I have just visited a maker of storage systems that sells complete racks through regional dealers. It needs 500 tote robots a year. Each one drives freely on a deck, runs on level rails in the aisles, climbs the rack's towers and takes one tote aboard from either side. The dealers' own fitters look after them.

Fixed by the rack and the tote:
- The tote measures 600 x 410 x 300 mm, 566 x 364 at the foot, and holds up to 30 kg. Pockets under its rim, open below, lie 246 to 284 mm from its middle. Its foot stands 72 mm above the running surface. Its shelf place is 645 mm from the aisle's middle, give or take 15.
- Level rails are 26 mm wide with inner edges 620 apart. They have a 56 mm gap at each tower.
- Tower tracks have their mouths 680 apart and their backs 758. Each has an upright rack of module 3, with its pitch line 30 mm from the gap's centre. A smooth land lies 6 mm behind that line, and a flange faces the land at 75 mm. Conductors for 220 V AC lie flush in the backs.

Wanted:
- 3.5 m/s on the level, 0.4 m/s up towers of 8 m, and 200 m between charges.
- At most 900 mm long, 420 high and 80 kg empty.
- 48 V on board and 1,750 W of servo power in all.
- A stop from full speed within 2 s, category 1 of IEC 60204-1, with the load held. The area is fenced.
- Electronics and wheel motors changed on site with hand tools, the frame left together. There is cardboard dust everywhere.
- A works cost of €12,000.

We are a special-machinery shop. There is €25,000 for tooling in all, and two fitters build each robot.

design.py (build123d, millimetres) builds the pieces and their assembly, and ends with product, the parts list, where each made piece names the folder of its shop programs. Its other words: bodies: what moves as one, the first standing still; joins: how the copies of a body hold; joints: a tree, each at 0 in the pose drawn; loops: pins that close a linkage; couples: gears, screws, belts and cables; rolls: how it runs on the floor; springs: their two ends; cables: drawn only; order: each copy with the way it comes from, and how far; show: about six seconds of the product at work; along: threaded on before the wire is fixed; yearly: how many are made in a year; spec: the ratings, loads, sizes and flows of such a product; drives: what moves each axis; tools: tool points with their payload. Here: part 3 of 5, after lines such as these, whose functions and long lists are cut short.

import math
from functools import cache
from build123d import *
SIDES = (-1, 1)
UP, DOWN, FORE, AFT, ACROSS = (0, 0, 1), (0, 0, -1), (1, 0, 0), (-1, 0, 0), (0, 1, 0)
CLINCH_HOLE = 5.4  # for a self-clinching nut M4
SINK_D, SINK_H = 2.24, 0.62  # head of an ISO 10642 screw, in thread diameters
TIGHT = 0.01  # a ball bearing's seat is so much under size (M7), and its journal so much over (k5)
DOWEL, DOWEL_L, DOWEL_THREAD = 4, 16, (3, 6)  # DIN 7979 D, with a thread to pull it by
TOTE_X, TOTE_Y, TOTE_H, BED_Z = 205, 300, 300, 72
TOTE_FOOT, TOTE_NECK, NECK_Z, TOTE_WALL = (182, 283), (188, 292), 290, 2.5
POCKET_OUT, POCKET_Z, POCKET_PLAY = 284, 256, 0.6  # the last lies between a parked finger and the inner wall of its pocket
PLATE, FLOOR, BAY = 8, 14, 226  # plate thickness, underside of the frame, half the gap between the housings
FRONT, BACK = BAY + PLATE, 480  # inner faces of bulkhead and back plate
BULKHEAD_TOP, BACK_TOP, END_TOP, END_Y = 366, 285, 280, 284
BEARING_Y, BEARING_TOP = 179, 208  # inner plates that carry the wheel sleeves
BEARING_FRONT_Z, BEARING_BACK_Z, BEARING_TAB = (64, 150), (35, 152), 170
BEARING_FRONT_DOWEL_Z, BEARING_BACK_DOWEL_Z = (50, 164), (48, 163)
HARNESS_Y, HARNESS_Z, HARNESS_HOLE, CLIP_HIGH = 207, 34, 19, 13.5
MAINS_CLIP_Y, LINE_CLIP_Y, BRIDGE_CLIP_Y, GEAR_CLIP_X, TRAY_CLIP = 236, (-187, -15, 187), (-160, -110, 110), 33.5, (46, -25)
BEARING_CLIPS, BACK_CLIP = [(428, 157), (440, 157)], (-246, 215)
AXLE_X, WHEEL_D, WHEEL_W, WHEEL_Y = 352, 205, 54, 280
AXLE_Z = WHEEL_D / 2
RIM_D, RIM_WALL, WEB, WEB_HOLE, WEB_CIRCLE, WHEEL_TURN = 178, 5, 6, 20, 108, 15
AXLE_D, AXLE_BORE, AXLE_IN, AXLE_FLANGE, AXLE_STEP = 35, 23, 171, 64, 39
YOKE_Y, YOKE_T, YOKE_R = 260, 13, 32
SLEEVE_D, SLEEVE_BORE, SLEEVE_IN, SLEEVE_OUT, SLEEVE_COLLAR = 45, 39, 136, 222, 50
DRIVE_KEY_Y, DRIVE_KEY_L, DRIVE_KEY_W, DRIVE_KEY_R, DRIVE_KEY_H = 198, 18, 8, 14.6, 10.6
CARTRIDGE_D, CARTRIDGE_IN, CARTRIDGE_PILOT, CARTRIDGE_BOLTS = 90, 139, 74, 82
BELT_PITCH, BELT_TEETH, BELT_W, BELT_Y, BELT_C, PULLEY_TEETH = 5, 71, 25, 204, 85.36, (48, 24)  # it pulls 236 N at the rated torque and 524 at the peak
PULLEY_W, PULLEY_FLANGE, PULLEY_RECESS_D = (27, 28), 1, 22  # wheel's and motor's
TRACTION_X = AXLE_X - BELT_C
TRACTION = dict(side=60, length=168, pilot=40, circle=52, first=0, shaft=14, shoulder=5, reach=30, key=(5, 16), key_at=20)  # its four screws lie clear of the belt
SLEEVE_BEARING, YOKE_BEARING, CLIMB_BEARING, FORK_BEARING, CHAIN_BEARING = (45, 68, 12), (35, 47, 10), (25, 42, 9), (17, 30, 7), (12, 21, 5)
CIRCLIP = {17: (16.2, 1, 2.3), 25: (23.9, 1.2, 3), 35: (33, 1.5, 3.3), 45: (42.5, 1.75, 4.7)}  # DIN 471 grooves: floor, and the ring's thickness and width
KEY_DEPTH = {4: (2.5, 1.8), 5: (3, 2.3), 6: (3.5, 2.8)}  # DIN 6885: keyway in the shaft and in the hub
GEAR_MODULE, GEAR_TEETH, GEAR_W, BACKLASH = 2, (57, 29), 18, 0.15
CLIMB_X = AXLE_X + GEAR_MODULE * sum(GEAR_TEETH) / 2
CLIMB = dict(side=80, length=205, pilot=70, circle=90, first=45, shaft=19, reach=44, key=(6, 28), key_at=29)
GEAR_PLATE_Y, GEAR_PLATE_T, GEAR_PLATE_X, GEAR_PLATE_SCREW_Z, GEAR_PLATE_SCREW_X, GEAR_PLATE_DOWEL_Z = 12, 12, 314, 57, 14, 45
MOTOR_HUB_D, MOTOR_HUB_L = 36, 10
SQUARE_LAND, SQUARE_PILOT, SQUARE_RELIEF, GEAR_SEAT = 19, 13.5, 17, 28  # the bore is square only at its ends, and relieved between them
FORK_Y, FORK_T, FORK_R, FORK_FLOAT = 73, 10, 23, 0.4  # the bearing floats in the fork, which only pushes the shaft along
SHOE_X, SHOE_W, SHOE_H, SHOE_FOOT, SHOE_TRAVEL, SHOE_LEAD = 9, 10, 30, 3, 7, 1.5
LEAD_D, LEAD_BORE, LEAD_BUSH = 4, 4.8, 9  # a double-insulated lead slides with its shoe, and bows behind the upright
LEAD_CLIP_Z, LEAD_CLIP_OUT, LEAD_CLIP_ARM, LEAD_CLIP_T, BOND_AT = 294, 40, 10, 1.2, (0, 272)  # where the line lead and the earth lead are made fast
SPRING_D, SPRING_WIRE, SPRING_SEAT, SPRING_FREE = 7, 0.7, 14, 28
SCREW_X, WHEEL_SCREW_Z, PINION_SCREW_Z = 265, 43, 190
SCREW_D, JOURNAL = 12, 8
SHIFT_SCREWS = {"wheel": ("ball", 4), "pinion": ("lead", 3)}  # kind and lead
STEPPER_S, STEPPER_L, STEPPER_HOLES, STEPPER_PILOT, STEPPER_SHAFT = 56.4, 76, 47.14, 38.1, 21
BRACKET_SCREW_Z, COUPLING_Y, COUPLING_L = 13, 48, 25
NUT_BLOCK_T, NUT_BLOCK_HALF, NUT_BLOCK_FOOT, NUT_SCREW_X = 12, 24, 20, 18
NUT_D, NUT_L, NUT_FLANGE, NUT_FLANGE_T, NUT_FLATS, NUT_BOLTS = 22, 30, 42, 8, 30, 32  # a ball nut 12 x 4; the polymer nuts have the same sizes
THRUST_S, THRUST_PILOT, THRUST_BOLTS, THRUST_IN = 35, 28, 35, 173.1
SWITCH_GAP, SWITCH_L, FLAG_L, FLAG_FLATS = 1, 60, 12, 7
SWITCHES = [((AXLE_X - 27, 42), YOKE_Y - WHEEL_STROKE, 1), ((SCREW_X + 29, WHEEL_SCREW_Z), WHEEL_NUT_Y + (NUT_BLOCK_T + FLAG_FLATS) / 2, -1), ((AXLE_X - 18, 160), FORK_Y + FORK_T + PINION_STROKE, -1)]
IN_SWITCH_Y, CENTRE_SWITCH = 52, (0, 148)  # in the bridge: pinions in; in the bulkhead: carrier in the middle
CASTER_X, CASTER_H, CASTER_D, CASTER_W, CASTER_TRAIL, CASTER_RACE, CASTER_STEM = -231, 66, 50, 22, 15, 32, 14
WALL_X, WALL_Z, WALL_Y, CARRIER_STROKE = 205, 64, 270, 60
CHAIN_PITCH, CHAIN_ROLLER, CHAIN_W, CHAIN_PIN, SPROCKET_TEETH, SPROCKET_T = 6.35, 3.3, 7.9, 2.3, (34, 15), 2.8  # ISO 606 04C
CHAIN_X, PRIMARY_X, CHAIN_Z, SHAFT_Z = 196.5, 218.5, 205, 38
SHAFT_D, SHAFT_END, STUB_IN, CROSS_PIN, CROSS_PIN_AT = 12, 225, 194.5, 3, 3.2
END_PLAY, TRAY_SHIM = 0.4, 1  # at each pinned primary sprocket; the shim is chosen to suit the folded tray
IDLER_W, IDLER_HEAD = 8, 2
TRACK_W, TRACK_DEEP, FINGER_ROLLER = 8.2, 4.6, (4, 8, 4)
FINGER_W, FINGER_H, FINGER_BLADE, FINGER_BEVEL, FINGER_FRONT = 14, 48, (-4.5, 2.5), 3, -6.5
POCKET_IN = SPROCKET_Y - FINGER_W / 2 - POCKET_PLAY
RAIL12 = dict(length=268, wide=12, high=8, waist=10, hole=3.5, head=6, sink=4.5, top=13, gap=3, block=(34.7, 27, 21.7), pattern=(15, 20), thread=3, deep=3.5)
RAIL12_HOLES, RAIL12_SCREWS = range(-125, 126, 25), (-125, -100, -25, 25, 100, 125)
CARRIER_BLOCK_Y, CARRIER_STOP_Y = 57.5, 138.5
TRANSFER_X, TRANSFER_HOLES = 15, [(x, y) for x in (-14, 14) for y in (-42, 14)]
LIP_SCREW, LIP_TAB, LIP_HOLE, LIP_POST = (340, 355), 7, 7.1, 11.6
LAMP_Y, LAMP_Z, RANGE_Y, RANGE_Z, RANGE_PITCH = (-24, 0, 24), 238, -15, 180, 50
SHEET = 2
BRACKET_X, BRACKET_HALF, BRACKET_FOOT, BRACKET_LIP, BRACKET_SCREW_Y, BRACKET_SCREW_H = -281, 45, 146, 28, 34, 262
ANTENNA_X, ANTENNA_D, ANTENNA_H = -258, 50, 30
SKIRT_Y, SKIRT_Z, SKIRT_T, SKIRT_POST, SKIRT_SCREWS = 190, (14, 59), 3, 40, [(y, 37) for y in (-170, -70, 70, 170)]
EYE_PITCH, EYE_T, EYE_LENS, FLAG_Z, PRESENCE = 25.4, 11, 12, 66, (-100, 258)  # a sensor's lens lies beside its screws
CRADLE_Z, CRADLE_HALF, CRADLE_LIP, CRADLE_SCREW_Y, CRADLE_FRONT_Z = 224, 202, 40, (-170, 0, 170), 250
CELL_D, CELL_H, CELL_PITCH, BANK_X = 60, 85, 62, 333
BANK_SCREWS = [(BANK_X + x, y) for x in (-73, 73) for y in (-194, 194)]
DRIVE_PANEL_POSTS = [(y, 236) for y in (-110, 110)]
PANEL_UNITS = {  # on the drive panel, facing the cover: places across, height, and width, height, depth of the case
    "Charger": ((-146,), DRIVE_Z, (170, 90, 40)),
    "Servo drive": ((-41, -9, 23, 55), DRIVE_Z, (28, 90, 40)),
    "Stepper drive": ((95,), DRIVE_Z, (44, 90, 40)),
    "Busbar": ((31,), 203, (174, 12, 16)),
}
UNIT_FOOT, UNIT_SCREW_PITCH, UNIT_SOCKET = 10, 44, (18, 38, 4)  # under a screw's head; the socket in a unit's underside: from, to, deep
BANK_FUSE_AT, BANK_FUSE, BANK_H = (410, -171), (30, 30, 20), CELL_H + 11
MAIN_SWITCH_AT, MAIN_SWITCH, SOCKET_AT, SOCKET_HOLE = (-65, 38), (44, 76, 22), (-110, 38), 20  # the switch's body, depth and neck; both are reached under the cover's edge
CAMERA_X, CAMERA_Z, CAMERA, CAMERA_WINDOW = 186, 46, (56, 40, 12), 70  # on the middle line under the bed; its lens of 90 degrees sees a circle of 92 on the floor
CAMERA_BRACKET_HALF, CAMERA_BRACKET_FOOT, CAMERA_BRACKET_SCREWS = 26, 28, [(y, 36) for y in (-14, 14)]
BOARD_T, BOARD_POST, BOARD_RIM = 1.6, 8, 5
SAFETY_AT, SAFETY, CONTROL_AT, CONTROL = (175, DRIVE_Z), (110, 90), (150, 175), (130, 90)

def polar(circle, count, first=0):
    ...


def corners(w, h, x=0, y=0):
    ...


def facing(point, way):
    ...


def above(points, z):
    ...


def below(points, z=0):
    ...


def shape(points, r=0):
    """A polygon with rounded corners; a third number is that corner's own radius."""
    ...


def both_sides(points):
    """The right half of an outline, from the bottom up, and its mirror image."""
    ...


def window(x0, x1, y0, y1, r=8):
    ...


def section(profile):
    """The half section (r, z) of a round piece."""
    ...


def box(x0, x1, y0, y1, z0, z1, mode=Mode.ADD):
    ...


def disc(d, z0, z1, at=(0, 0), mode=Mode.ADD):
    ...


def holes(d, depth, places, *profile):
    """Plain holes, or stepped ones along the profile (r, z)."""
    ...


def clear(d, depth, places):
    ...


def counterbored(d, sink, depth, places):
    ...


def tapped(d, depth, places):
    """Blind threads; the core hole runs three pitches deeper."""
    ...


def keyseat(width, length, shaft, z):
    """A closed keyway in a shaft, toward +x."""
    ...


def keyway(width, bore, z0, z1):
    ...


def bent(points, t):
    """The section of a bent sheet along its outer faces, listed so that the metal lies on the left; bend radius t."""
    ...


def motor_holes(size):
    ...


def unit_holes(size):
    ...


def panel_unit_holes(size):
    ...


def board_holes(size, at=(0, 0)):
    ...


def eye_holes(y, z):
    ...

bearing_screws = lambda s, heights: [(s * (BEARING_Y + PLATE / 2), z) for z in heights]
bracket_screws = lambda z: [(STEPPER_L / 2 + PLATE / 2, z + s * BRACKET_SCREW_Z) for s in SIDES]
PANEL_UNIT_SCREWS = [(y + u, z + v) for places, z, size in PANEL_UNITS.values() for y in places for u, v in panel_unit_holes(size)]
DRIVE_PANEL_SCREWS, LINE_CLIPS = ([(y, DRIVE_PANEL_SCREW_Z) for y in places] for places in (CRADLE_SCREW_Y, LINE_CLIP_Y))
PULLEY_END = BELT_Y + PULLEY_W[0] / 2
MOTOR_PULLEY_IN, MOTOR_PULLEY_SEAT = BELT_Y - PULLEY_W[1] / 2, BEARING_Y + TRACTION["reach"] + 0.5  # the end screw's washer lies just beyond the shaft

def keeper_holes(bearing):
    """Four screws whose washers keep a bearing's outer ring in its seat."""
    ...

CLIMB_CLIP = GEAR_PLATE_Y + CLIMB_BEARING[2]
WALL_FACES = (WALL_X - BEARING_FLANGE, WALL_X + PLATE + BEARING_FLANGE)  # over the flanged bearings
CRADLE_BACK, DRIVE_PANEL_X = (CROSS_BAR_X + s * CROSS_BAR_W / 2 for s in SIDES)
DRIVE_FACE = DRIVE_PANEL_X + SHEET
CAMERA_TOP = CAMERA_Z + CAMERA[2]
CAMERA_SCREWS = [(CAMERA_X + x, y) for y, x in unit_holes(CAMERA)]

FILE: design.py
def make_lamp_bracket():
    with BuildPart() as part:
        extrude(Plane.XZ * bent([(-FRONT, END_TOP - BRACKET_LIP), (-FRONT, END_TOP), (BRACKET_X, END_TOP), (BRACKET_X, BRACKET_FOOT)], SHEET), BRACKET_HALF, both=True)
        holes(12.5, SHEET, above([(ANTENNA_X, 0)], END_TOP))
        holes(8.2, SHEET, [facing((BRACKET_X, y, LAMP_Z), (-1, 0, 0)) for y in LAMP_Y])
        clear(4, SHEET, [facing((BRACKET_X, RANGE_Y, RANGE_Z + s * RANGE_PITCH / 2), (-1, 0, 0)) for s in SIDES])
        extrude(Plane.YZ.offset(BRACKET_X) * window(RANGE_Y - 6, RANGE_Y + 6, RANGE_Z - 17, RANGE_Z + 17, 4), SHEET, dir=(1, 0, 0), mode=Mode.SUBTRACT)
        holes(CLINCH_HOLE, SHEET, [facing((-FRONT, s * BRACKET_SCREW_Y, BRACKET_SCREW_H), (1, 0, 0)) for s in SIDES])
    return part.part


def make_skirt():
    with BuildPart() as part:
        extrude(window(-SKIRT_Y, SKIRT_Y, *SKIRT_Z, 4), SKIRT_T)
        clear(4, SKIRT_T, below(SKIRT_SCREWS))
    return part.part


def board(size):
    with BuildPart() as part:
        extrude(window(-size[0] / 2, size[0] / 2, -size[1] / 2, size[1] / 2, 0), BOARD_T)
        holes(3.2, BOARD_T, below(board_holes(size)))
    return part.part


def make_controller_board():
    return board(CONTROL)


def make_safety_board():
    return board(SAFETY)


# ---- Bought parts, drawn to their catalogue sizes

def socket_screw(d, length, head, key, top, deep):
    tip = min(0.12 * d, 0.6)
    with BuildPart() as part:
        revolve(section([(0, -length), (d / 2 - tip, -length), (d / 2, tip - length), *head, (0, top)]), Axis.Z)
        with BuildSketch(Plane.XY.offset(top)):
            RegularPolygon(key / 2, 6, major_radius=False)
        extrude(amount=-deep, mode=Mode.SUBTRACT)
    return part.part


@cache
def make_cap_screw(d, length):
    r, key = {3: (2.75, 2.5), 4: (3.5, 3), 5: (4.25, 4), 6: (5, 5), 8: (6.5, 6)}[d]
    return socket_screw(d, length, [(d / 2, 0), (r, 0), (r, 0.9 * d), (0.9 * r, d)], key, d, 0.55 * d)


@cache
def make_button_screw(d, length):
    r, key = {3: (2.85, 2), 4: (3.8, 2.5), 5: (4.75, 3), 6: (5.25, 4), 8: (7, 5)}[d]
    h = 0.55 * d
    return socket_screw(d, length, [(d / 2, 0), (r, 0), (r, 0.15 * h), (0.9 * r, 0.4 * h), (0.7 * r, 0.75 * h), (0.45 * r, h)], key, h, 0.6 * h)


@cache
def make_sunk_screw(d, length):
    return socket_screw(d, length, [(d / 2, -SINK_H * d), (SINK_D * d / 2, 0)], {4: 2.5, 5: 3}[d], 0, 0.44 * d)


@cache
def make_set_screw(d, length):
    return socket_screw(d, length, [(d / 2, 0)], d / 2, 0, min(0.4 * length, 3))


@cache
def make_ring(bore, outside, length):
    with BuildPart() as part:
        disc(outside, 0, length)
        disc(bore, 0, length, mode=Mode.SUBTRACT)
    return part.part


@cache
def make_nut(d, flats, high):
    with BuildPart() as part:
        with BuildSketch():
            RegularPolygon(flats / 2, 6, major_radius=False)
            Circle(d / 2, mode=Mode.SUBTRACT)
        extrude(amount=high)
    return part.part


@cache
def make_clinch_nut():
    with BuildPart() as part:
        disc(7.9, 0, 2)
        disc(CLINCH_HOLE, -0.9, 0)
        disc(4, -0.9, 2, mode=Mode.SUBTRACT)
    return part.part


@cache
def make_standoff(d, length, stud):
    with BuildPart() as part:
        add(make_nut(d, {3: 5.5, 4: 7, 5: 8}[d], length))
        disc(d, -stud, max(length - 12, 1))
    return part.part


@cache
def make_dowel(d, length):
    with BuildPart() as part:
        disc(d, 0, length)
        chamfer(part.edges().filter_by(GeomType.CIRCLE), 0.1 * d)
    return part.part


def make_pull_dowel():
    with BuildPart() as part:
        add(make_dowel(DOWEL + TIGHT, DOWEL_L))  # m6
        holes(*DOWEL_THREAD, above([(0, 0)], DOWEL_L))
    return part.part


@cache
def make_key(width, length):
    with BuildPart() as part:
        with BuildSketch():
            SlotOverall(length, width)
        extrude(amount=width)
    return part.part


@cache
def make_circlip(d):
    floor, thick, wide = CIRCLIP[d]
    with BuildPart() as part:
        with BuildSketch():
            with Locations((0, 0.2 * wide)):
                Circle(floor / 2 + 0.8 * wide)
            Circle(floor / 2, mode=Mode.SUBTRACT)
            Rectangle(wide + 1, d, align=(Align.CENTER, Align.MAX), mode=Mode.SUBTRACT)
        extrude(amount=thick)
    return part.part


def make_spiral_ring(d):
    """It has no lugs, and so runs clear of the yoke's washers."""
    floor, thick, wide = CIRCLIP[d]
    with BuildPart() as part:
        add(make_ring(floor, floor + 2 * wide, thick))
        box(0, d, -1, 1, 0, thick, Mode.SUBTRACT)
    return part.part


def raceway(size, play=0):
    """Profile points of the groove in which a bearing's balls hold its inner ring."""
    bore, outside, wide = size
    r, deep = (bore + 0.32 * (outside - bore)) / 2 + play, 0.06 * (outside - bore)
    return [(r, 0.25 * wide + play), (r - deep, 0.4 * wide + play), (r - deep, 0.6 * wide - play), (r, 0.75 * wide - play)]


def make_inner_ring(size):
    bore, _, wide = size
    race = raceway(size)
    with BuildPart() as part:
        revolve(section([(bore / 2, 0), (race[0][0], 0), *race, (race[0][0], wide), (bore / 2, wide)]), Axis.Z)
    return part.part


@cache
def make_outer_ring(size, flange=0):
    """With its balls and seals; a flange lies on z = 0."""
    bore, outside, wide = size
    r, seal, balls = outside / 2, (bore + 0.68 * (outside - bore)) / 2, raceway(size, 0.06)
    inner = balls[0][0]
    rim = [(r + 1, 0), (r + 1, flange), (r, flange)] if flange else [(r, 0)]
    with BuildPart() as part:
        revolve(section([(inner, 0.3), (seal, 0.3), (seal, 0), *rim, (r, wide), (seal, wide), (seal, wide - 0.3), (inner, wide - 0.3), *balls[::-1]]), Axis.Z)
    return part.part


@cache
def make_servo_case(side, length, pilot, circle, first, shaft, plug, tapped_face):
    """Gearhead, motor, brake and encoder; the flange lies on z = 0 and the plugs point to +y."""
    gearhead, flange = 0.9 * side, 9
    with BuildPart() as part:
        extrude(window(-side / 2, side / 2, -side / 2, side / 2, side / 2 - 1 if tapped_face else 3), -flange)
        disc(side - 1, -gearhead, -flange)
        with BuildSketch(Plane.XY.offset(-gearhead)):
            Rectangle(side, side)
            with Locations(*polar(1.2 * side, 4, 45)):
                Circle(9.5, mode=Mode.SUBTRACT)
        extrude(amount=gearhead - length + 22)
        disc(side - 8, -length, 22 - length)
        disc(pilot, 0, 3)
        box(-13, 13, side / 2, side / 2 + 11, -plug - 11, -plug + 11)
        holes(shaft + 0.1, 18, above([(0, 0)], 3))
        holes(5 if tapped_face else 6.6, flange, above(polar(circle, 4, first), 0))
    return part.part


def servo_output(size):
    with BuildPart() as part:
        disc(size["shaft"], -14.9, size["reach"])
        keyseat(*size["key"], size["shaft"], size["key_at"])
    return part.part


TRACTION_PLUG, CLIMB_PLUG = 128, 110


def make_traction_motor():
    return make_servo_case(*(TRACTION[k] for k in ("side", "length", "pilot", "circle", "first", "shaft")), TRACTION_PLUG, True)


def make_traction_output():
    with BuildPart() as part:
        add(servo_output(TRACTION))
        disc(17, 3.1, TRACTION["shoulder"])
        tapped(5, 12.5, above([(0, 0)], TRACTION["reach"]))
    return part.part


def make_climb_motor():
    return make_servo_case(*(CLIMB[k] for k in ("side", "length", "pilot", "circle", "first", "shaft")), CLIMB_PLUG, False)


def make_climb_output():
    return servo_output(CLIMB)


def pulley(teeth, wide, first):
    """5M; the teeth are centred on z = 0."""
    r = teeth * BELT_PITCH / (2 * math.pi) - 0.572
    with BuildPart() as part:
        with BuildSketch():
            Circle(r)
            with PolarLocations(r, teeth, first):
                Ellipse(2.2, 1.65, mode=Mode.SUBTRACT)
        extrude(amount=wide / 2, both=True)
    return part.part


def make_wheel_pulley():  # without flanges, so that the belt slides on
    with BuildPart() as part:
        add(pulley(PULLEY_TEETH[0], PULLEY_W[0], 0))
        disc(52.4, BEARING_Y + PLATE - BELT_Y, 0)
        disc(SLEEVE_D, -BELT_W, BELT_W, mode=Mode.SUBTRACT)
        box(0, DRIVE_KEY_R + DRIVE_KEY_H + 0.2, -DRIVE_KEY_W / 2, DRIVE_KEY_W / 2, -BELT_W, BELT_W, Mode.SUBTRACT)
    return part.part


def make_motor_pulley():  # without a hub, so that it comes free when the motor is drawn back
    half = PULLEY_W[1] / 2
    with BuildPart() as part:
        add(pulley(PULLEY_TEETH[1], PULLEY_W[1], 180 / PULLEY_TEETH[1]))
        for s in SIDES:
            disc(42, s * (half - PULLEY_FLANGE), s * half)
        disc(TRACTION["shaft"], -half, half, mode=Mode.SUBTRACT)
        keyway(5, TRACTION["shaft"], -half, half)
        disc(PULLEY_RECESS_D, MOTOR_PULLEY_SEAT - BELT_Y, half, mode=Mode.SUBTRACT)
    return part.part


def make_belt():
    """The wheel pulley turns about the origin, the motor's about x = BELT_C."""
    r1, r2 = [n * BELT_PITCH / (2 * math.pi) for n in PULLEY_TEETH]
    a = math.asin((r1 - r2) / BELT_C)
    wrap, run = r1 * (math.pi / 2 + a), BELT_C * math.cos(a)

    def at(s, h):  # s along the loop from the far side of the wheel pulley, h outside the pitch line
        if not 0 <= s <= BELT_TEETH * BELT_PITCH / 2:
            x, y = at(-s if s < 0 else BELT_TEETH * BELT_PITCH - s, h)
            return x, -y
        if s < wrap:
            return -(r1 + h) * math.cos(s / r1), (r1 + h) * math.sin(s / r1)
        if s < wrap + run:
            return (r1 + h) * math.sin(a) + (s - wrap) * math.cos(a), (r1 + h) * math.cos(a) - (s - wrap) * math.sin(a)
        t = math.pi / 2 - a - (s - wrap - run) / r2
        return BELT_C + (r2 + h) * math.cos(t), (r2 + h) * math.sin(t)

    with BuildPart() as part:
        with BuildSketch():
            with BuildLine():
                (x1, y1), (x2, y2) = at(wrap, 1.2), at(wrap + run, 1.2)
                Line((x1, y1), (x2, y2))
                ThreePointArc((x2, y2), (BELT_C + r2 + 1.2, 0), (x2, -y2))
                Line((x2, -y2), (x1, -y1))
                ThreePointArc((x1, -y1), (-r1 - 1.2, 0), (x1, y1))
            make_face()
            add(shape([at(k * BELT_PITCH + u, h) for k in range(BELT_TEETH) for u, h in ((-1.4, -0.52), (-0.6, -2.3), (0.6, -2.3), (1.4, -0.52))]), mode=Mode.SUBTRACT)
        extrude(amount=BELT_W / 2, both=True)
    return part.part

def make_stepper():
    half = STEPPER_L / 2
    with BuildPart() as part:
        with BuildSketch(Plane.XY.offset(-half)):
            Rectangle(STEPPER_S, STEPPER_S)
            with Locations(*corners(STEPPER_HOLES + 6, STEPPER_HOLES + 6)):
                RectangleRounded(15.6, 15.6, 4.8, mode=Mode.SUBTRACT)
        extrude(amount=STEPPER_L)
        extrude(Plane.XY.offset(half) * window(-STEPPER_S / 2, STEPPER_S / 2, -STEPPER_S / 2, STEPPER_S / 2, 3), -5)
        disc(STEPPER_PILOT, half, half + 1.6)
        disc(JOURNAL + 0.1, -half, half + 1.6, mode=Mode.SUBTRACT)
        holes(5.1, 5, above(corners(STEPPER_HOLES, STEPPER_HOLES), half))
        disc(16, -half, 2 - half, mode=Mode.SUBTRACT)
    return part.part


def make_stepper_shaft():
    with BuildPart() as part:
        disc(JOURNAL, -STEPPER_L / 2 - STEPPER_SHAFT, STEPPER_L / 2 + STEPPER_SHAFT)
        disc(14, -STEPPER_L / 2, 1.9 - STEPPER_L / 2)
    return part.part


def make_coupling():
    with BuildPart() as part:
        add(make_ring(JOURNAL, 22, COUPLING_L))
        for z in (0, COUPLING_L - 7):  # clamp hubs
            box(0, 12, -0.5, 0.5, z, z + 7, Mode.SUBTRACT)
        for k, z in enumerate((9, 11, 13, 15)):  # flexure
            box(-12, 12, SIDES[k % 2] * 7, -SIDES[k % 2] * 12, z, z + 0.6, Mode.SUBTRACT)
    return part.part


SCREW_END = BEARING_Y + PLATE + 16


def make_shift_spindle():
    with BuildPart() as part:
        disc(JOURNAL, STEPPER_L / 2 + STEPPER_SHAFT + 1, SCREW_END)
        disc(SCREW_D, COUPLING_Y + COUPLING_L, THRUST_IN)
    return part.part


def make_flange_nut():
    with BuildPart() as part:
        with BuildSketch():
            Circle(NUT_FLANGE / 2)
            Rectangle(NUT_FLANGE, NUT_FLATS, mode=Mode.INTERSECT)
        extrude(amount=-NUT_FLANGE_T)
        disc(NUT_D, 0, NUT_L - NUT_FLANGE_T)
        disc(SCREW_D + 0.1, -NUT_FLANGE_T, NUT_L, mode=Mode.SUBTRACT)
        clear(4, NUT_FLANGE_T, above(polar(NUT_BOLTS, 4, 45), 0))
    return part.part


def make_thrust_housing():
    face = BEARING_Y + PLATE
    with BuildPart() as part:
        extrude(Plane.XY.offset(face) * window(-THRUST_S / 2, THRUST_S / 2, -THRUST_S / 2, THRUST_S / 2, 4), 9)
        disc(THRUST_PILOT, THRUST_IN, face)
        disc(14.1, THRUST_IN, face + 9, mode=Mode.SUBTRACT)
        disc(17, THRUST_IN, THRUST_IN + 1.1, mode=Mode.SUBTRACT)
        clear(3, 9, above(polar(THRUST_BOLTS, 4, 45), face + 9))
    return part.part


def make_thrust_sleeve():
    """The inner rings, collar and lock nut of the unit."""
    with BuildPart() as part:
        disc(14, THRUST_IN, SCREW_END - 1)
        disc(16, THRUST_IN, THRUST_IN + 1.05)
        disc(17, BEARING_Y + PLATE + 9.05, SCREW_END - 1)
        disc(JOURNAL, THRUST_IN, SCREW_END, mode=Mode.SUBTRACT)
    return part.part


def rail_section(rail, play):
    w, n, h = rail["wide"] / 2 + play, rail["waist"] / 2 + play, rail["high"]
    return Plane.YZ * shape(both_sides([(w, -play), (w, 0.45 * h), (n, 0.58 * h), (n, 0.68 * h), (w, 0.8 * h), (w, h + play)]))


def make_rail(rail, places):
    with BuildPart() as part:
        extrude(rail_section(rail, 0), rail["length"] / 2, both=True)
        r, head, sink = rail["hole"] / 2, rail["head"] / 2, rail["sink"]
        holes(0, 0, above([(x, 0) for x in places], rail["high"]), (head, 0), (head, -sink), (r, -sink), (r, -rail["high"]))
    return part.part


def make_rail_block(rail):
    length, wide, steel = rail["block"]
    with BuildPart() as part:
        box(-steel / 2, steel / 2, -wide / 2, wide / 2, rail["gap"], rail["top"])
        box(-length / 2, length / 2, 0.5 - wide / 2, wide / 2 - 0.5, rail["gap"], rail["top"] - 0.6)  # end caps and wipers
        extrude(rail_section(rail, 0.05), length, both=True, mode=Mode.SUBTRACT)
        holes(rail["thread"], rail["deep"], above(corners(*rail["pattern"]), rail["top"]))
    return part.part


def make_roller_stud(d, length, wide, collar, gap):
    """The stud of a track roller, which screws in at z = 0."""
    with BuildPart() as part:
        disc(d, -length, gap + wide)
        disc(collar, 0, gap)
        disc(collar, gap + wide - 1.5, gap + wide)
        with BuildSketch(Plane.XY.offset(gap + wide)):
            RegularPolygon(0.3 * d, 6)
        extrude(amount=-3, mode=Mode.SUBTRACT)
    return part.part


def make_roller_ring(d, outside, wide, collar, gap):
    with BuildPart() as part:
        disc(outside, gap + 0.05, gap + wide)
        fillet(part.edges().filter_by(GeomType.CIRCLE), 0.03 * outside)
        disc(d + 0.06, 0, gap + wide, mode=Mode.SUBTRACT)
        disc(collar + 0.4, gap + wide - 1.55, gap + wide, mode=Mode.SUBTRACT)
    return part.part


def make_tread(outside, wide, hub):
    with BuildPart() as part:
        revolve(section([(hub / 2, 0), (outside / 2, 0, 4), (outside / 2, wide, 4), (hub / 2, wide)]), Axis.Z)
    return part.part


def make_roller_hub(wide, hub, sink):
    """The wheel's core with its two sealed bearings; the screw's head lies in the outer end."""
    with BuildPart() as part:
        revolve(section([(6.05, 0), (hub / 2, 0), (hub / 2, wide), (8.6, wide), (8.6, wide - sink - 1.7), (6.05, wide - sink - 1.7)]), Axis.Z)
    return part.part


def make_roller_sleeve(wide, sink, gap):
    with BuildPart() as part:
        disc(12, 0, wide - sink)
        disc(15, -gap, -0.2)
        disc(12, -0.2, 0)
        disc(15, wide - sink - 1.5, wide - sink)
        disc(8.1, -gap, wide, mode=Mode.SUBTRACT)
    return part.part


def make_caster_plate():
    """Stem, upper race and king pin."""
    with BuildPart() as part:
        disc(10, 0, CASTER_STEM)
        disc(CASTER_RACE, -5.5, 0)
        disc(8, -14.1, -5.5)
        disc(13, -15.3, -14.1)
    return part.part


CASTER_AXLE = CASTER_D / 2 - CASTER_H


def make_caster_fork():
    inner = CASTER_W / 2 + 1
    with BuildPart() as part:
        with BuildSketch(Plane.XZ):
            add(shape([(-14, -11), (-CASTER_TRAIL - 9, CASTER_AXLE + 3, 5), (-CASTER_TRAIL - 4, CASTER_AXLE - 9, 5), (-CASTER_TRAIL + 9, CASTER_AXLE - 6, 5), (14, -18), (14, -11)]))
        extrude(amount=inner + 2.5, both=True)
        box(-40, 40, -inner, inner, -60, -14, Mode.SUBTRACT)
        disc(CASTER_RACE, -11, -5.55)
        disc(8.1, -15, 0, mode=Mode.SUBTRACT)
        with Locations(facing((-CASTER_TRAIL, 0, CASTER_AXLE), (0, 1, 0))):
            Cylinder(4, 2 * inner + 8)
    return part.part


def make_caster_wheel():
    """With its two ball bearings."""
    r, half = CASTER_D / 2, CASTER_W / 2
    with BuildPart() as part:
        revolve(section([(4.05, -half - 0.9), (6, -half - 0.9), (6, -half), (r, -half, 4), (r, half, 4), (6, half), (6, half + 0.9), (4.05, half + 0.9)]), Axis.Z)
    return part.part


def sprocket_plate(teeth):
    """04C, with a gap on +x and its teeth centred on z = 0."""
    r = CHAIN_PITCH / 2 / math.sin(math.pi / teeth)
    with BuildPart() as part:
        with BuildSketch():
            Circle(r + 1.5)
            with PolarLocations(r, teeth):
                Circle(CHAIN_ROLLER / 2 + 0.15, mode=Mode.SUBTRACT)
                Polygon((-0.7, -1.6), (2, -2.9), (2, 2.9), (-0.7, 1.6), align=None, mode=Mode.SUBTRACT)
        extrude(amount=SPROCKET_T / 2, both=True)
    return part.part


def sprocket(teeth, hub, nose):
    """Hub and nose are (from, to) along z."""
    with BuildPart() as part:
        add(sprocket_plate(teeth))
        disc(22, *hub)
        disc(14.8, *nose)
        disc(SHAFT_D, -20, 20, mode=Mode.SUBTRACT)
        holes(CROSS_PIN, 22, [facing((11, 0, CROSS_PIN_AT), FORE)])
    return part.part


def make_finger_sprocket():
    face = WALL_FACES[0] - CHAIN_X
    return sprocket(SPROCKET_TEETH[0], (0, face - 0.5), (0, face))


def make_primary_sprocket():
    face = WALL_FACES[1] + END_PLAY - PRIMARY_X
    return sprocket(SPROCKET_TEETH[1], (face + 0.5, SHAFT_END - PRIMARY_X), (face, 0))


def make_idler_sprocket():
    """With the outer ring, balls and seals of its bearing."""
    with BuildPart() as part:
        add(sprocket_plate(SPROCKET_TEETH[0]))
        disc(34, 0.3 - IDLER_W / 2, IDLER_W / 2 - 0.3)
        disc(17.16, -IDLER_W, IDLER_W, mode=Mode.SUBTRACT)
    return part.part


def make_finger_roller():
    bore, outside, wide = FINGER_ROLLER
    return make_ring(bore + 0.04, outside, wide)


def make_spring_pin():
    with BuildPart() as part:
        disc(CROSS_PIN, -20, 0)
        chamfer(part.edges().filter_by(GeomType.CIRCLE), 0.3)
        disc(CROSS_PIN - 1.2, -20, 0, mode=Mode.SUBTRACT)
        box(-0.18, 0.18, -CROSS_PIN, 0, -20, 0, Mode.SUBTRACT)
    return part.part


def make_chain(teeth, span, first=0):
    """04C, round two like sprockets at x = 0 and span pitches from it; the link plates and pin ends are drawn as two bands."""
    r, c = CHAIN_PITCH / 2 / math.sin(math.pi / teeth), span * CHAIN_PITCH

    def pin(s):
        if s <= teeth / 4:
            return -r * math.cos(2 * math.pi * s / teeth), r * math.sin(2 * math.pi * s / teeth)
        if s <= teeth / 4 + span:
            return (s - teeth / 4) * CHAIN_PITCH, r
        x, y = pin(teeth / 2 + span - s)
        return c - x, y

    half, inner = [pin(s + first) for s in range(int(teeth / 2 + span - first) + 1)], 1.6
    with BuildPart() as part:
        for z in (-CHAIN_W / 2, inner):
            with BuildSketch(Plane.XY.offset(z)):
                with Locations((c / 2, 0)):
                    SlotCenterToCenter(c, 2 * r + 6)
                    SlotCenterToCenter(c, 2 * r - 6, mode=Mode.SUBTRACT)
            extrude(amount=CHAIN_W / 2 - inner)
        with Locations(*half, *[(x, -y) for x, y in half if y > 0.01]):
            Cylinder(CHAIN_ROLLER / 2, 4)
    return part.part


def make_chain_pin():
    """The end of an extended pin, which stands out of the chain."""
    with BuildPart() as part:
        disc(CHAIN_PIN, CHAIN_W / 2 + 0.05, -FINGER_FRONT + 0.5)
    return part.part


TRANSFER_PLUG = (TRAY_CLIP[0] - TRANSFER_X, -170, WALL_Z - CLIP_HIGH - SHAFT_Z)


def make_transfer_motor():
    """About its hollow output, which runs along x; the pad on top carries it."""
    top = WALL_Z - SHAFT_Z
    with BuildPart() as part:
        box(-21, 21, -50, 21, -21, top)
        with Locations(facing((0, -62, 0), (0, 1, 0))):
            Cylinder(20, 24)
        extrude(Plane.XZ.offset(74) * window(-21, 21, -21, 21, 5), 126, dir=(0, -1, 0))
        x, y, z = TRANSFER_PLUG
        box(20, x + 7, y - 22, y, z - 7, z + 7)
        holes(20.1, 42, [facing((21, 0, 0), (1, 0, 0))])
        holes(4, 9, above(TRANSFER_HOLES, top))
    return part.part


def make_transfer_output():
    with BuildPart() as part:
        disc(20, -23, 23)
        for s in SIDES:
            disc(24, s * 21.05, s * 23)
        disc(SHAFT_D, -23, 23, mode=Mode.SUBTRACT)
        keyway(4, SHAFT_D, -23, 23)
    return part.part


def make_shift_motor():
    with BuildPart() as part:
        box(-21.15, 21.15, -21.15, 21.15, -48, 0)
        chamfer(part.edges().filter_by(Axis.Z), 4.5)
        disc(22, 0, 2)
        holes(8.1, 9, above([(0, 0)], 2))
        holes(3, 4.5, above(corners(31, 31), 0))
    return part.part


def make_shift_screw():
    with BuildPart() as part:
        disc(8, -6.9, 170)
    return part.part


def make_shift_nut():
    with BuildPart() as part:
        disc(10.2, -10, 5)
        disc(22, 0, 3.5)
        disc(8.1, -10, 5, mode=Mode.SUBTRACT)
        holes(3.5, 3.5, above(polar(16, 4), 3.5))
    return part.part


@cache
def make_unit(size):
    """An electrical unit on its back, z = 0: ribbed case, and a plug socket in the face."""
    w, h, d = size
    with BuildPart() as part:
        extrude(window(-w / 2, w / 2, -h / 2, h / 2, 2), d)
        with Locations((0, 0.15 * h, d)):
            with GridLocations(6, 1, int(w // 6) - 1, 1):
                Box(2.5, 0.55 * h, 6, mode=Mode.SUBTRACT)
        box(4 - w / 2, w / 2 - 4, 3 - h / 2, 0.2 * h - h / 2 + 3, d - 4, d, Mode.SUBTRACT)
        holes(4, 9, below(unit_holes(size)))
    return part.part


@cache
def make_panel_unit(size):
    """A unit on its back, z = 0, that is screwed on from the front: ribbed face, and a plug socket in the underside."""
    w, h, d = size
    start, end, deep = UNIT_SOCKET
    with BuildPart() as part:
        extrude(window(-w / 2, w / 2, -h / 2, h / 2, 2), d)
        if d > end:
            with Locations((0, 0, d)):
                with GridLocations(6, 1, int(w // 6) - 1, 1):
                    Box(2.5, h - 12, 6, mode=Mode.SUBTRACT)
            box(3 - w / 2, w / 2 - 3, -h / 2, deep - h / 2, start, end, Mode.SUBTRACT)
        counterbored(4, d - UNIT_FOOT, d, above(panel_unit_holes(size), d))
    return part.part


def make_camera():
    """On its back; the lens, in its ring of lamps, looks along +z."""
    w, h, d = CAMERA
    with BuildPart() as part:
        extrude(window(-w / 2, w / 2, -h / 2, h / 2, 3), d)
        holes(0, 0, above([(0, 0)], d), (6, 0), (4.5, -1))
        holes(3, 0.5, above(polar(26, 8), d))
        holes(3, 6, below(unit_holes(CAMERA)))
    return part.part


def make_bank_fuse():
    w, h, d = BANK_FUSE
    with BuildPart() as part:
        extrude(window(-w / 2, w / 2, -h / 2, h / 2, 3), d)
        counterbored(5, 6, d, above([(0, 0)], d))
    return part.part


SWITCH_NECK = PLATE + 7


def make_main_switch():
    side, deep, neck = MAIN_SWITCH
    with BuildPart() as part:
        extrude(window(-side / 2, side / 2, -side / 2, side / 2, 4), -deep)
        disc(neck, 0, SWITCH_NECK)
        holes(8.1, 12, above([(0, 0)], SWITCH_NECK))
    return part.part


def make_main_switch_knob():
    with BuildPart() as part:
        disc(8, SWITCH_NECK - 11.9, SWITCH_NECK + 0.1)
        extrude(Plane.XY.offset(SWITCH_NECK + 0.1) * window(-19, 19, -5, 5, 4), 11)
    return part.part


def make_key_switch():
    with BuildPart() as part:
        add(make_panel_part(16, 4, 12, 20, 1))
        extrude(Plane.XZ * window(-6, 6, 3, 15, 3), 1, both=True)  # its key
    return part.part


def make_shoe(length):
    with BuildPart() as part:
        for half, high in ((SHOE_H / 2, length), (SHOE_H / 2 + SHOE_FOOT, SHOE_FOOT)):
            with BuildSketch():
                SlotOverall(2 * half, SHOE_W, rotation=90)
            extrude(amount=high)
        chamfer(part.edges().group_by(Axis.Z)[-1], SHOE_LEAD)  # rides over the joints of the conductor rail
        holes(SPRING_D + 0.5, SPRING_SEAT, below([(0, 0)]))  # spring seat; the lead is tamped into its floor
    return part.part


def make_lead_bush():
    """Its flange lies on z = 0."""
    bore, r = LEAD_BORE / 2, LEAD_BUSH / 2
    with BuildPart() as part:
        revolve(section([(bore, -10), (r - 0.4, -10), (r, -9), (r, 0), (r + 1.5, 0), (r + 1.5, 2), (bore, 2, 1.5)]), Axis.Z)
    return part.part


def make_lead_clip():
    """Its screw stands on the origin; the lead runs along y."""
    t, r = LEAD_CLIP_T, LEAD_D / 2
    with BuildPart() as part:
        with BuildSketch(Plane.XZ):
            add(window(-5, LEAD_CLIP_ARM, 0, 2 * t, 0))
            with Locations((LEAD_CLIP_ARM, r + t)):
                Circle(r + t)
                Circle(r, mode=Mode.SUBTRACT)
        extrude(amount=5, both=True)
        holes(4.4, 2 * t, below([(0, 0)]))
    return part.part


def make_lip_post():
    """Its head lies on z = 0, and the knurl under it bites into the hole."""
    with BuildPart() as part:
        disc(LIP_HOLE - 0.05, 0, LIP_POST)
        disc(LIP_HOLE + 0.08, 0, 3)
        disc(8.7, -0.4, 0)
        disc(4, -0.4, LIP_POST, mode=Mode.SUBTRACT)
    return part.part


def make_bank_frame():
    high = BANK_H
    with BuildPart() as part:
        extrude(window(-93, 93, -CRADLE_HALF + 1, CRADLE_HALF - 1, 6), 4)
        extrude(Plane.XY.offset(high - 7) * window(-93, 93, -186, 186, 8), 7)  # busbars and balancing board under a lid
        for x, y in corners(CELL_PITCH, 4 * CELL_PITCH):
            disc(8, 4, high - 7, (x, y))
        clear(4, 4, below([(x - BANK_X, y) for x, y in BANK_SCREWS]))
        holes(5, 7, above([(BANK_FUSE_AT[0] - BANK_X, BANK_FUSE_AT[1])], high))
    return part.part


def make_bank_cells():
    with BuildPart() as part:
        with Locations((0, 0, 4 + CELL_H / 2)):
            with GridLocations(CELL_PITCH, CELL_PITCH, 3, 6):
                Cylinder(CELL_D / 2, CELL_H)
    return part.part


def make_eye():
    """A small photoelectric sensor; the holes lie on the y axis, and it looks along -z."""
    with BuildPart() as part:
        extrude(window(-3.5, 16.5, -16, 16, 1.5), EYE_T)
        clear(3, EYE_T, below(eye_holes(0, 0)))
        holes(6.5, 0.5, below([(EYE_LENS, 0)]))
    return part.part


def make_range_sensor():
    with BuildPart() as part:
        extrude(window(-12, 12, -RANGE_PITCH / 2 - 6, RANGE_PITCH / 2 + 6, 3), 24)
        holes(4, 8, below([(0, s * RANGE_PITCH / 2) for s in SIDES]))
    return part.part


def make_switch():
    with BuildPart() as part:
        disc(8, -SWITCH_L, 0)
    return part.part


def make_grommet(hole, bore, length):
    """Its flange lies on z = 0; the shank is 4% over the hole, and is squeezed in."""
    r = 0.52 * hole
    with BuildPart() as part:
        revolve(section([(bore / 2, -length), (hole / 2 - 0.3, -length), (r, 1.2 - length), (r, 0), (hole / 2 + 1.2, 0), (hole / 2 + 1.2, 1.5), (bore / 2, 1.5, 1)]), Axis.Z)
    return part.part


def make_cable_clip():
    """Its foot lies on z = 0; the cables run along x."""
    with BuildPart() as part:
        with BuildSketch(Plane.YZ):
            with Locations((0, CLIP_HIGH)):
                Circle(9.5)
            Rectangle(13, 8, align=(Align.CENTER, Align.MIN))
            with Locations((0, CLIP_HIGH)):
                Circle(7.5, mode=Mode.SUBTRACT)
                Rectangle(5, 12, align=(Align.CENTER, Align.MIN), mode=Mode.SUBTRACT)
        extrude(amount=7, both=True)
        counterbored(5, 22, 25, above([(0, 0)], 25))
    return part.part


def make_ring_terminal():
    """The wire leaves along +x."""
    with BuildPart() as part:
        disc(9.5, 0, 0.8)
        box(0, 8, -1.7, 1.7, 0, 0.8)
        disc(5.3, 0, 0.8, mode=Mode.SUBTRACT)
        with Locations(facing((12.55, 0, 2), FORE)):
            Cylinder(2.45, 10.5)
            Cylinder(1.6, 10.5, mode=Mode.SUBTRACT)
    return part.part


def make_panel_part(head, high, thread, length, round_off):
    """An antenna, lamp or button: a head on z = 0 and a threaded body behind it."""
    with BuildPart() as part:
        revolve(section([(0, -length), (thread / 2, -length), (thread / 2, 0), (head / 2, 0), (0.47 * head, high, round_off), (0, high)]), Axis.Z)
    return part.part


def make_stop_body():
    with BuildPart() as part:
        disc(29.5, 0, 8)
        disc(22, -26, 0)  # with two opening contacts
        disc(18.1, -4, 8, mode=Mode.SUBTRACT)
    return part.part


def make_stop_head():
    with BuildPart() as part:
        revolve(section([(0, 1), (9, 1), (9, 13), (16, 13, 1), (16, 25, 4), (0, 26)]), Axis.Z)
    return part.part


def tote_body(inset):
    with BuildPart() as part:
        for (x, y), z in ((TOTE_FOOT, inset), (TOTE_NECK, NECK_Z - BED_Z), ((TOTE_X - 12, TOTE_Y), NECK_Z - BED_Z + 20), ((TOTE_X - 10, TOTE_Y), TOTE_H + inset)):
            with BuildSketch(Plane.XY.offset(z)):
                RectangleRounded(2 * (x - inset), 2 * (y - inset), 8 - inset)
        loft(ruled=True)
    return part.part


def make_tote():
    neck, band, pocket, rib, rim = NECK_Z - BED_Z, NECK_Z - BED_Z + 20, POCKET_Z - BED_Z, TOTE_WALL, TOTE_H - 7
    middle, wide = (POCKET_IN + POCKET_OUT) / 2, POCKET_OUT - POCKET_IN
    block = lambda x, y, z0, z1, w, d: Solid.make_box(w, d, z1 - z0, Plane((x - w / 2, y - d / 2, z0)))
    ribs = [Solid.extrude(Pos(0, 0, z) * window(-TOTE_X, TOTE_X, -TOTE_Y - 2 * (z <= band), TOTE_Y + 2 * (z <= band), 6), (0, 0, rib)) for z in (neck, band, TOTE_H - 16, rim)]
    ribs[0] -= block(0, 0, neck, band, 2 * HANDLE_FOOT, 700)  # the lowest rib arches over to each handle
    ribs += [Solid.extrude(Plane.XZ.offset(TOTE_Y + 2) * shape([(s * HANDLE_FOOT, neck), (s * (HANDLE_FOOT + 4), neck), (s * (HANDLE_TOP + 4), band + 1), (s * HANDLE_TOP, band + 1)]), (0, 2 * TOTE_Y + 4, 0)) for s in SIDES]
    ribs += [block(0, y, neck, rim, 2 * TOTE_X, rib) for y in (-270, -150, -90, -30, 30, 90, 150, 270)]
    ribs += [block(x, 0, neck, band, rib, 2 * TOTE_Y + 4) for x in (-185, -165, -120, 120, 165, 185)]
    ribs += [block(0, s * (TOTE_Y - 2.5), band, TOTE_H, 2 * TOTE_X - 4, 5) for s in SIDES] + [block(0, 0, 122, 124, 356, 579)]  # end panels and a bead
    ribs += [block(0, s * middle, pocket, rim, 2 * TOTE_X, wide + 2 * rib) for s in SIDES]
    pockets = [block(k * (TOTE_X - 9.25), s * middle, pocket, neck, 14.5, wide) for s in SIDES for k in SIDES]  # for the fingers, open below
    pockets += [block(k * TOTE_X, s * middle, neck + rib, TOTE_H - 16, 20, wide) for s in SIDES for k in SIDES]
    vents = [block(0, 0, band - 4, band + 20, 120, 700), block(0, 0, 184, 216, 4, 700)]
    vents += [block(s * 148 + x, 0, z, z + 16, 5, 700) for s in SIDES for x in (-13, 0, 13) for z in (136, 160, 184)]
    vents += [block(0, y, z, z + 16, 500, 5) for y in range(-240, 241, 24) for z in (84, 108, 132, 156)]
    vents += [block(0, y, 246, 278, 500, 4) for y in (-170, -120, 0, 120, 170)]
    hinges = [block(x, s * (TOTE_Y - 5), TOTE_H, TOTE_H + 3, 26, 10) for x in BAIL_HINGES for s in SIDES]
    return tote_body(0) + ribs - [*pockets, tote_body(TOTE_WALL)] + hinges - vents


BAIL_HINGES, HANDLE_FOOT, HANDLE_TOP = (-163, -62, 62, 163), 110, 80


def make_tote_bail():
    """A stacking bail, folded out on the rim at +y."""
    with BuildPart() as part:
        extrude(shape(both_sides([(115, TOTE_Y - 30, 20), (150, TOTE_Y - 58, 10), (TOTE_X - 7, TOTE_Y - 58), (TOTE_X - 7, TOTE_Y)]), 3), 3)
        with Locations(*[(x, TOTE_Y - 5, 1.5) for x in BAIL_HINGES]):
            Box(26.2, 10.2, 3, mode=Mode.SUBTRACT)
    return part.part


# ---- Places. Each function below fits one sub-assembly and returns its steps, in the order of assembly.
# Every screw and nut in metal is set with medium threadlocker, but for the earth studs.

PLACES, BODIES, JOINS = {}, {"frame": []}, []
SIDE_NAME, WALL_NAME = {-1: "right", 1: "left"}, {-1: "end", 1: "drive"}
OPEN = 900  # a way in from outside the robot
SCREW_NAMES = {"cap": ("Cap screw", "ISO4762"), "button": ("Button screw", "ISO7380"), "sunk": ("Countersunk screw", "ISO10642"), "set": ("Set screw", "ISO4026")}
STANDARD = {}


def frame(origin, x_dir, z_dir):
    return Location(Plane(origin, x_dir, z_dir))


def across(x):
    return frame((x, 0, 0), (0, 1, 0), FORE)


def lengthwise(s, y, thickness):
    return frame((0, -y if s < 0 else y + thickness, 0), FORE, (0, -1, 0))


def flat(s, z, thickness):
    return Pos(0, 0, z) if s > 0 else Pos(0, 0, z + thickness) * Rot(180, 0, 0)


def outward(s, y, x=AXLE_X, z=AXLE_Z):
    """z points out of side s, y up."""
    return frame((x, s * y, z), (-s, 0, 0), (0, s, 0))


def keyed(s, y, x=AXLE_X, z=AXLE_Z, way=1):
    """z points out of side s (or into it), x forward."""
    return frame((x, s * y, z), FORE, (0, way * s, 0))


def backward(x, y, z):
    return frame((x, y, z), (0, -1, 0), AFT)


def on_wall(k, x, y, z, turn=0, way=1):
    """z points out through wall k (or in); x is turned up from +y."""
    return frame((k * x, y, z), (0, math.cos(math.radians(turn)), math.sin(math.radians(turn))), (way * k, 0, 0))


def axis_of(place, sign=1):
    return [round(sign * v, 4) + 0 for v in place.z_axis.direction]


def last(name):
    return f"{name}-{len(PLACES[name])}"


def put(name, places, way=None, body="frame", travel=OPEN):
    """Copies of one piece that go in together; they come from the way given, or from their own +z."""
    places = places if isinstance(places, list) else [places]
    known = PLACES.setdefault(name, [])
    copies = [f"{name}-{len(known) + k + 1}" for k in range(len(places))]
    known += places
    BODIES.setdefault(body, []).extend(copies)
    return {"put": copies, "from": list(way or axis_of(places[0])), "travel": travel}


def together(*steps):
    return {**steps[0], "put": [copy for step in steps for copy in step["put"]]}


def by_path(step, *moves):
    """Straight moves, from its place outward."""
    return {"put": step["put"], "path": [list(move) for move in moves]}


def wound(step):  # a chain is laid round and closed by its connecting link; a belt is looped over its pulley while that is still loose
    return {"put": step["put"], "in_place": "wound"}


def group(name, steps, way, travel=OPEN):
    return [{"group": name, "steps": steps}, {"put": ["@" + name], "from": list(way), "travel": travel}]


def screws(kind, d, length, places, body="frame"):
    title, standard = SCREW_NAMES[kind]
    name = f"{title} M{d}x{length}"
    STANDARD[name] = f"{standard} M{d}x{length}"
    return put(name, places, None, body, length + 2)


def spots(place, points, z, sign=1):
    """Screw seats on the face z of a placed piece, the heads toward its +z or -z."""
    return [place * p for p in (above if sign > 0 else below)(points, z)]


def join(a, b, how="press"):
    JOINS.append([last(a), last(b), how])


def bearing(number, place, way, housing, body, shaft_body):
    step = together(put(f"Bearing {number} outer ring", place, way, body), put(f"Bearing {number} inner ring", place, way, shaft_body))
    if housing:
        join(f"Bearing {number} outer ring", housing)
    return step


def bush(size, place, way, housing, body="frame"):
    step = put(f"Bush {size}", place, way, body)
    join(f"Bush {size}", housing)
    return step


def circlip(d, place, way, body, shaft):
    step = put(f"Circlip {d}", place, way, body)
    join(f"Circlip {d}", shaft, "snap")
    return step


def clinch_nuts(places, sheet, body="frame"):
    step = put("Clinch nut M4", places, body=body)
    JOINS.extend([copy, last(sheet), "press"] for copy in step["put"])
    return step


def keepers(place, size, body):
    return [put("Large washer M4", spots(place, keeper_holes(size), 0, -1), body=body), screws("button", 4, 8, spots(place, keeper_holes(size), -1, -1), body)]


def grommets(name, places, wall, body="frame"):
    step = put(name, places, body=body)
    JOINS.extend([copy, last(wall), "press"] for copy in step["put"])
    return step


def dowels(place, points, face, sign, plate):
    """Driven in flush with the face z of a placed plate, before the screws are tightened."""
    step = put("Dowel", spots(place, points, face - sign * DOWEL_L, sign), travel=DOWEL_L + 2)
    JOINS.extend([copy, last(plate), "press"] for copy in step["put"])
    return step


def clips(places, body="frame", length=10, d=5):
    return [put("Cable clip", places, body=body), screws("button", d, length, [place * Pos(0, 0, 3) for place in places], body)]


def bulkhead():
    plate = across(BAY)
    camera = [put("Camera bracket", Location()), put("Camera", frame((CAMERA_X, 0, CAMERA_TOP), ACROSS, DOWN)), screws("button", 3, 6, above(CAMERA_SCREWS, CAMERA_TOP + SHEET))]
    return [put("Bulkhead", plate), grommets("Harness grommet", spots(plate, [(HARNESS_Y, HARNESS_Z)], 0, -1), "Bulkhead"),
            put("Inductive switch", spots(plate, [CENTRE_SWITCH], WALL_X + PLATE + SWITCH_GAP - BAY, -1)),
            put("Thin nut M8", spots(plate, [CENTRE_SWITCH], PLATE)), put("Thin nut M8", spots(plate, [CENTRE_SWITCH], 0, -1)),
            *group("camera unit", camera, AFT), screws("button", 4, 8, spots(plate, CAMERA_BRACKET_SCREWS, -SHEET, -1))]


def carrier_rail(k):
    face = frame((k * BAY, 0, CHAIN_Z), (0, 1, 0), (-k, 0, 0))
    return [together(put("Carrier rail", face), put("Carrier block", [face * Pos(s * CARRIER_BLOCK_Y, 0, 0) for s in SIDES], body="carrier")),
            screws("cap", 3, 10, spots(face, [(y, 0) for y in RAIL12_SCREWS], RAIL12["high"] - RAIL12["sink"])),
            put("Standoff M4x12", [face * Pos(s * CARRIER_STOP_Y, 0, 0) * Rot(0, 0, 90) for s in SIDES])]


def shift_unit(name, z, nut_y, turn, mover):
    """A double-shaft stepper with a right-hand and a left-hand screw."""
    rotor, motor = name + " screws", keyed(1, 0, SCREW_X, z)
    steps = [put("Stepper bracket", keyed(1, STEPPER_L / 2 + PLATE, SCREW_X, z, -1)),
             together(put("Stepper", motor, (0, -1, 0)), put("Stepper shaft", motor, body=rotor)),
             screws("cap", 4, 12, spots(motor, corners(STEPPER_HOLES, STEPPER_HOLES), STEPPER_L / 2 - 5, -1))]
    for s in SIDES:
        body, hand, block = f"{SIDE_NAME[s]} {mover}", f"{SIDE_NAME[-s].capitalize()}-hand {SHIFT_SCREWS[name][0]}", outward(s, nut_y, SCREW_X, z) * Rot(0, 0, turn)
        screw = [together(put(f"{hand} screw", outward(s, 0, SCREW_X, z), body=rotor), put(f"{hand} nut", block, body=body)),
                 put("Nut block", block, body=body), screws("cap", 4, 16, spots(block, polar(NUT_BOLTS, 4, 45), -NUT_FLANGE_T, -1), body)]
        if name == "wheel":
            screw.append(put(f"Standoff M4x{FLAG_L}", frame((SCREW_X + NUT_BLOCK_HALF, s * (nut_y + NUT_BLOCK_T / 2), z), UP, FORE), body=body))
        steps += [put("Coupling", outward(s, COUPLING_Y, SCREW_X, z), body=rotor), *group(f"{SIDE_NAME[s]} {name} screw", screw, (0, s, 0))]
        join("Coupling", "Stepper shaft", "clamp")
        join("Coupling", f"{hand} screw", "clamp")
    return [*group(name + " shift unit", steps, FORE), screws("sunk", 4, 16, spots(across(BAY), bracket_screws(z), 0, -1))]


def side_module(s):
    side, out, inside = SIDE_NAME[s], (0, s, 0), (0, -s, 0)
    sleeve, wheel, rotor, slide, pinion, carriage = (f"{side} {b}" for b in ("sleeve", "wheel", "traction output", "side frame", "pinion", "carriage"))
    turned = lambda y: outward(s, y) * Rot(0, 0, WHEEL_TURN)
    face, motor = BEARING_Y + PLATE, outward(s, BEARING_Y, TRACTION_X)
    output, fixings = motor * Rot(0, 0, 90 + 45 * s), motor_holes(TRACTION)
    on_output = lambda y: output * Pos(0, 0, y - BEARING_Y)
    tips = [keyed(s, target - way * SWITCH_GAP, *at, way) for at, target, way in SWITCHES]
    steps = [put("Bearing plate", lengthwise(s, BEARING_Y, PLATE)),
             put("Inductive switch", tips, out), put("Thin nut M8", [keyed(s, face, *at) for at, _, _ in SWITCHES]), put("Thin nut M8", [keyed(s, BEARING_Y, *at, -1) for at, _, _ in SWITCHES]),
             *(clips([keyed(s, face, *BEARING_CLIPS[0]) * Rot(0, 0, 90)]) + clips([keyed(s, BEARING_Y, *BEARING_CLIPS[1], -1) * Rot(0, 0, 90)]) if s < 0 else []),
             put("Cartridge", outward(s, 0), inside),
             screws("button", 4, 16, spots(outward(s, 0), polar(CARTRIDGE_BOLTS, 6, 30), face)),
             bearing(6909, outward(s, CARTRIDGE_IN), inside, "Cartridge", "frame", sleeve),
             bearing(6909, outward(s, face - SLEEVE_BEARING[2]), out, "Cartridge", "frame", sleeve),
             *group(sleeve, [put("Sleeve", turned(0), body=sleeve), bush("35x39x15", turned(AXLE_IN), inside, "Sleeve", sleeve), bush("35x39x15", turned(SLEEVE_OUT - 15), out, "Sleeve", sleeve)], inside),
             put("Drive key", turned(0) * frame((DRIVE_KEY_R, 0, DRIVE_KEY_Y), UP, FORE), body=sleeve),
             put("Wheel pulley", turned(BELT_Y), body=sleeve),
             circlip(SLEEVE_D, turned(PULLEY_END + 0.1), out, sleeve, "Sleeve"),
             together(put("Traction motor", motor, inside), put("Traction output", output, body=rotor)),
             screws("cap", 5, 16, spots(motor, fixings[::2], PLATE)),
             put("Pulley spacer", output * Pos(0, 0, TRACTION["shoulder"]), body=rotor),
             put("Key 5x16", output * frame((TRACTION["shaft"] / 2 - KEY_DEPTH[5][0], 0, TRACTION["key_at"]), UP, FORE), body=rotor, travel=8),
             *group(side + " belt with pulley", [put("Motor pulley", on_output(BELT_Y), body=rotor), wound(put("Belt", frame((AXLE_X, s * BELT_Y, AXLE_Z), AFT, out)))], out),
             put("Pulley washer", on_output(MOTOR_PULLEY_SEAT), body=rotor), screws("button", 5, 12, [on_output(MOTOR_PULLEY_SEAT + 2)], rotor),
             screws("cap", 5, 16, spots(motor, fixings[1::2], PLATE))]
    JOINS.extend([copy, last("Sleeve"), "press"] for copy in BODIES[sleeve] if copy.startswith("Bearing"))
    yoke = [put("Yoke", outward(s, YOKE_Y), body=slide), bearing(3807, outward(s, YOKE_Y), inside, "Yoke", slide, wheel),
            *keepers(outward(s, YOKE_Y), YOKE_BEARING, slide),
            put("Axle", turned(0), body=wheel), circlip(AXLE_D, turned(YOKE_Y - CIRCLIP[AXLE_D][1]), inside, wheel, "Axle"),
            bush("20x23x20", turned(AXLE_IN), inside, "Axle", wheel), bush("20x23x20", turned(WHEEL_Y + 5 - 20), out, "Axle", wheel)]
    join("Bearing 3807 inner ring", "Axle")
    fork = [put("Fork", outward(s, FORK_Y), body=carriage), bearing(6903, outward(s, FORK_Y), inside, None, carriage, pinion),
            *keepers(outward(s, FORK_Y), FORK_BEARING, carriage),
            put("Pinion shaft", keyed(s, 0), body=pinion), circlip(FORK_BEARING[0], keyed(s, FORK_Y - CIRCLIP[FORK_BEARING[0]][1]), inside, pinion, "Pinion shaft")]
    join("Bearing 6903 inner ring", "Pinion shaft")
    steps += [*group(side + " axle", yoke, out), *group(side + " pinion shaft", fork, inside)]
    return [*group(side + " side module", steps, out), dowels(across(BAY), bearing_screws(s, BEARING_FRONT_DOWEL_Z), 0, -1, "Bulkhead"),
            screws("sunk", 5, 16, spots(across(BAY), bearing_screws(s, BEARING_FRONT_Z), 0, -1))]


def back_fixings(s):
    plate = across(BACK)
    return [dowels(plate, bearing_screws(s, BEARING_BACK_DOWEL_Z), PLATE, 1, "Back plate"), screws("cap", 5, 16, spots(plate, bearing_screws(s, BEARING_BACK_Z), PLATE))]

def climb_unit():
    left, right = (0, 1, 0), (0, -1, 0)
    middle, motor, gear = keyed(-1, 0), keyed(1, GEAR_PLATE_Y + GEAR_PLATE_T, CLIMB_X, way=-1), keyed(-1, 0, CLIMB_X)
    plate = lambda s: [put("Gear plate", keyed(s, GEAR_PLATE_Y + GEAR_PLATE_T, way=-1)), bearing(6905, outward(s, GEAR_PLATE_Y), (0, -s, 0), "Gear plate", "frame", "cross shaft"),
                       *clips([keyed(s, GEAR_PLATE_Y + GEAR_PLATE_T, AXLE_X + GEAR_CLIP_X) * Rot(0, 0, 90)])]
    clip = lambda s: circlip(CLIMB_BEARING[0], outward(s, CLIMB_CLIP + 0.1), (0, s, 0), "cross shaft", "Cross shaft")
    shaft = [put("Cross shaft", middle, body="cross shaft"),
             put("Key 6x18", middle * frame((GEAR_SEAT / 2 - KEY_DEPTH[6][0], 0, 0), UP, FORE), body="cross shaft"),
             put("Climb gear", middle, body="cross shaft"),
             *[put("Spacer ring", outward(s, GEAR_W / 2), body="cross shaft") for s in SIDES]]
    steps = [*plate(1),
             together(put("Climb motor", motor, left), put("Climb output", motor, body="climb output")),
             screws("cap", 6, 20, spots(motor, motor_holes(CLIMB), -9, -1)),
             put("Key 6x28", motor * frame((CLIMB["shaft"] / 2 - KEY_DEPTH[6][0], 0, CLIMB["key_at"]), UP, FORE), body="climb output", travel=8),
             put("Motor gear", gear, body="climb output"),
             screws("set", 5, 6, [gear * facing((MOTOR_HUB_D / 2, 0, (GEAR_W + MOTOR_HUB_L) / 2), FORE)], "climb output"),
             *group("cross shaft with gear", shaft, right), clip(1), *group("right gear plate", plate(-1), right), clip(-1)]
    JOINS.extend([f"Bearing 6905 inner ring-{k}", "Cross shaft-1", "press"] for k in (1, 2))
    return steps


def controller():
    face, at = backward(-FRONT, *CONTROL_AT), board_holes(CONTROL)
    return [put("Standoff M3x8", spots(face, at, 0)), put("Controller board", face * Pos(0, 0, BOARD_POST)), screws("button", 3, 6, spots(face, at, BOARD_POST + BOARD_T))]


SAFETY_FACE = DRIVE_PANEL_X + BOARD_POST + BOARD_T


def drive_panel():
    panel = across(DRIVE_PANEL_X)
    steps = [put("Drive panel", panel), clinch_nuts(spots(panel, PANEL_UNIT_SCREWS, 0, -1), "Drive panel"),
             put("Clinch standoff M3", spots(panel, board_holes(SAFETY, SAFETY_AT), 0), AFT), put("Clinch standoff M4", spots(panel, DRIVE_PANEL_POSTS, SHEET, -1), FORE)]
    JOINS.extend([copy, last("Drive panel"), "press"] for step in steps[2:] for copy in step["put"])
    return [*group("drive panel with nuts", steps, FORE), screws("button", 4, 20, spots(panel, DRIVE_PANEL_SCREWS, SHEET)),
            *clips([frame((DRIVE_FACE, y, z), ACROSS, FORE) for y, z in LINE_CLIPS], length=12), screws("button", 4, 8, spots(across(CRADLE_BACK), DRIVE_PANEL_POSTS, -SHEET, -1))]


def electronics():
    """With the drive cover off, each of these is unplugged, unscrewed and drawn straight back."""
    face = across(DRIVE_FACE)
    return [*[put(name, [face * Pos(y, z) for y in places]) for name, (places, z, _) in PANEL_UNITS.items()], screws("cap", 4, 16, spots(face, PANEL_UNIT_SCREWS, UNIT_FOOT)),
            put("Safety board", across(SAFETY_FACE - BOARD_T) * Pos(*SAFETY_AT)), screws("button", 3, 6, spots(across(SAFETY_FACE), board_holes(SAFETY, SAFETY_AT), 0))]
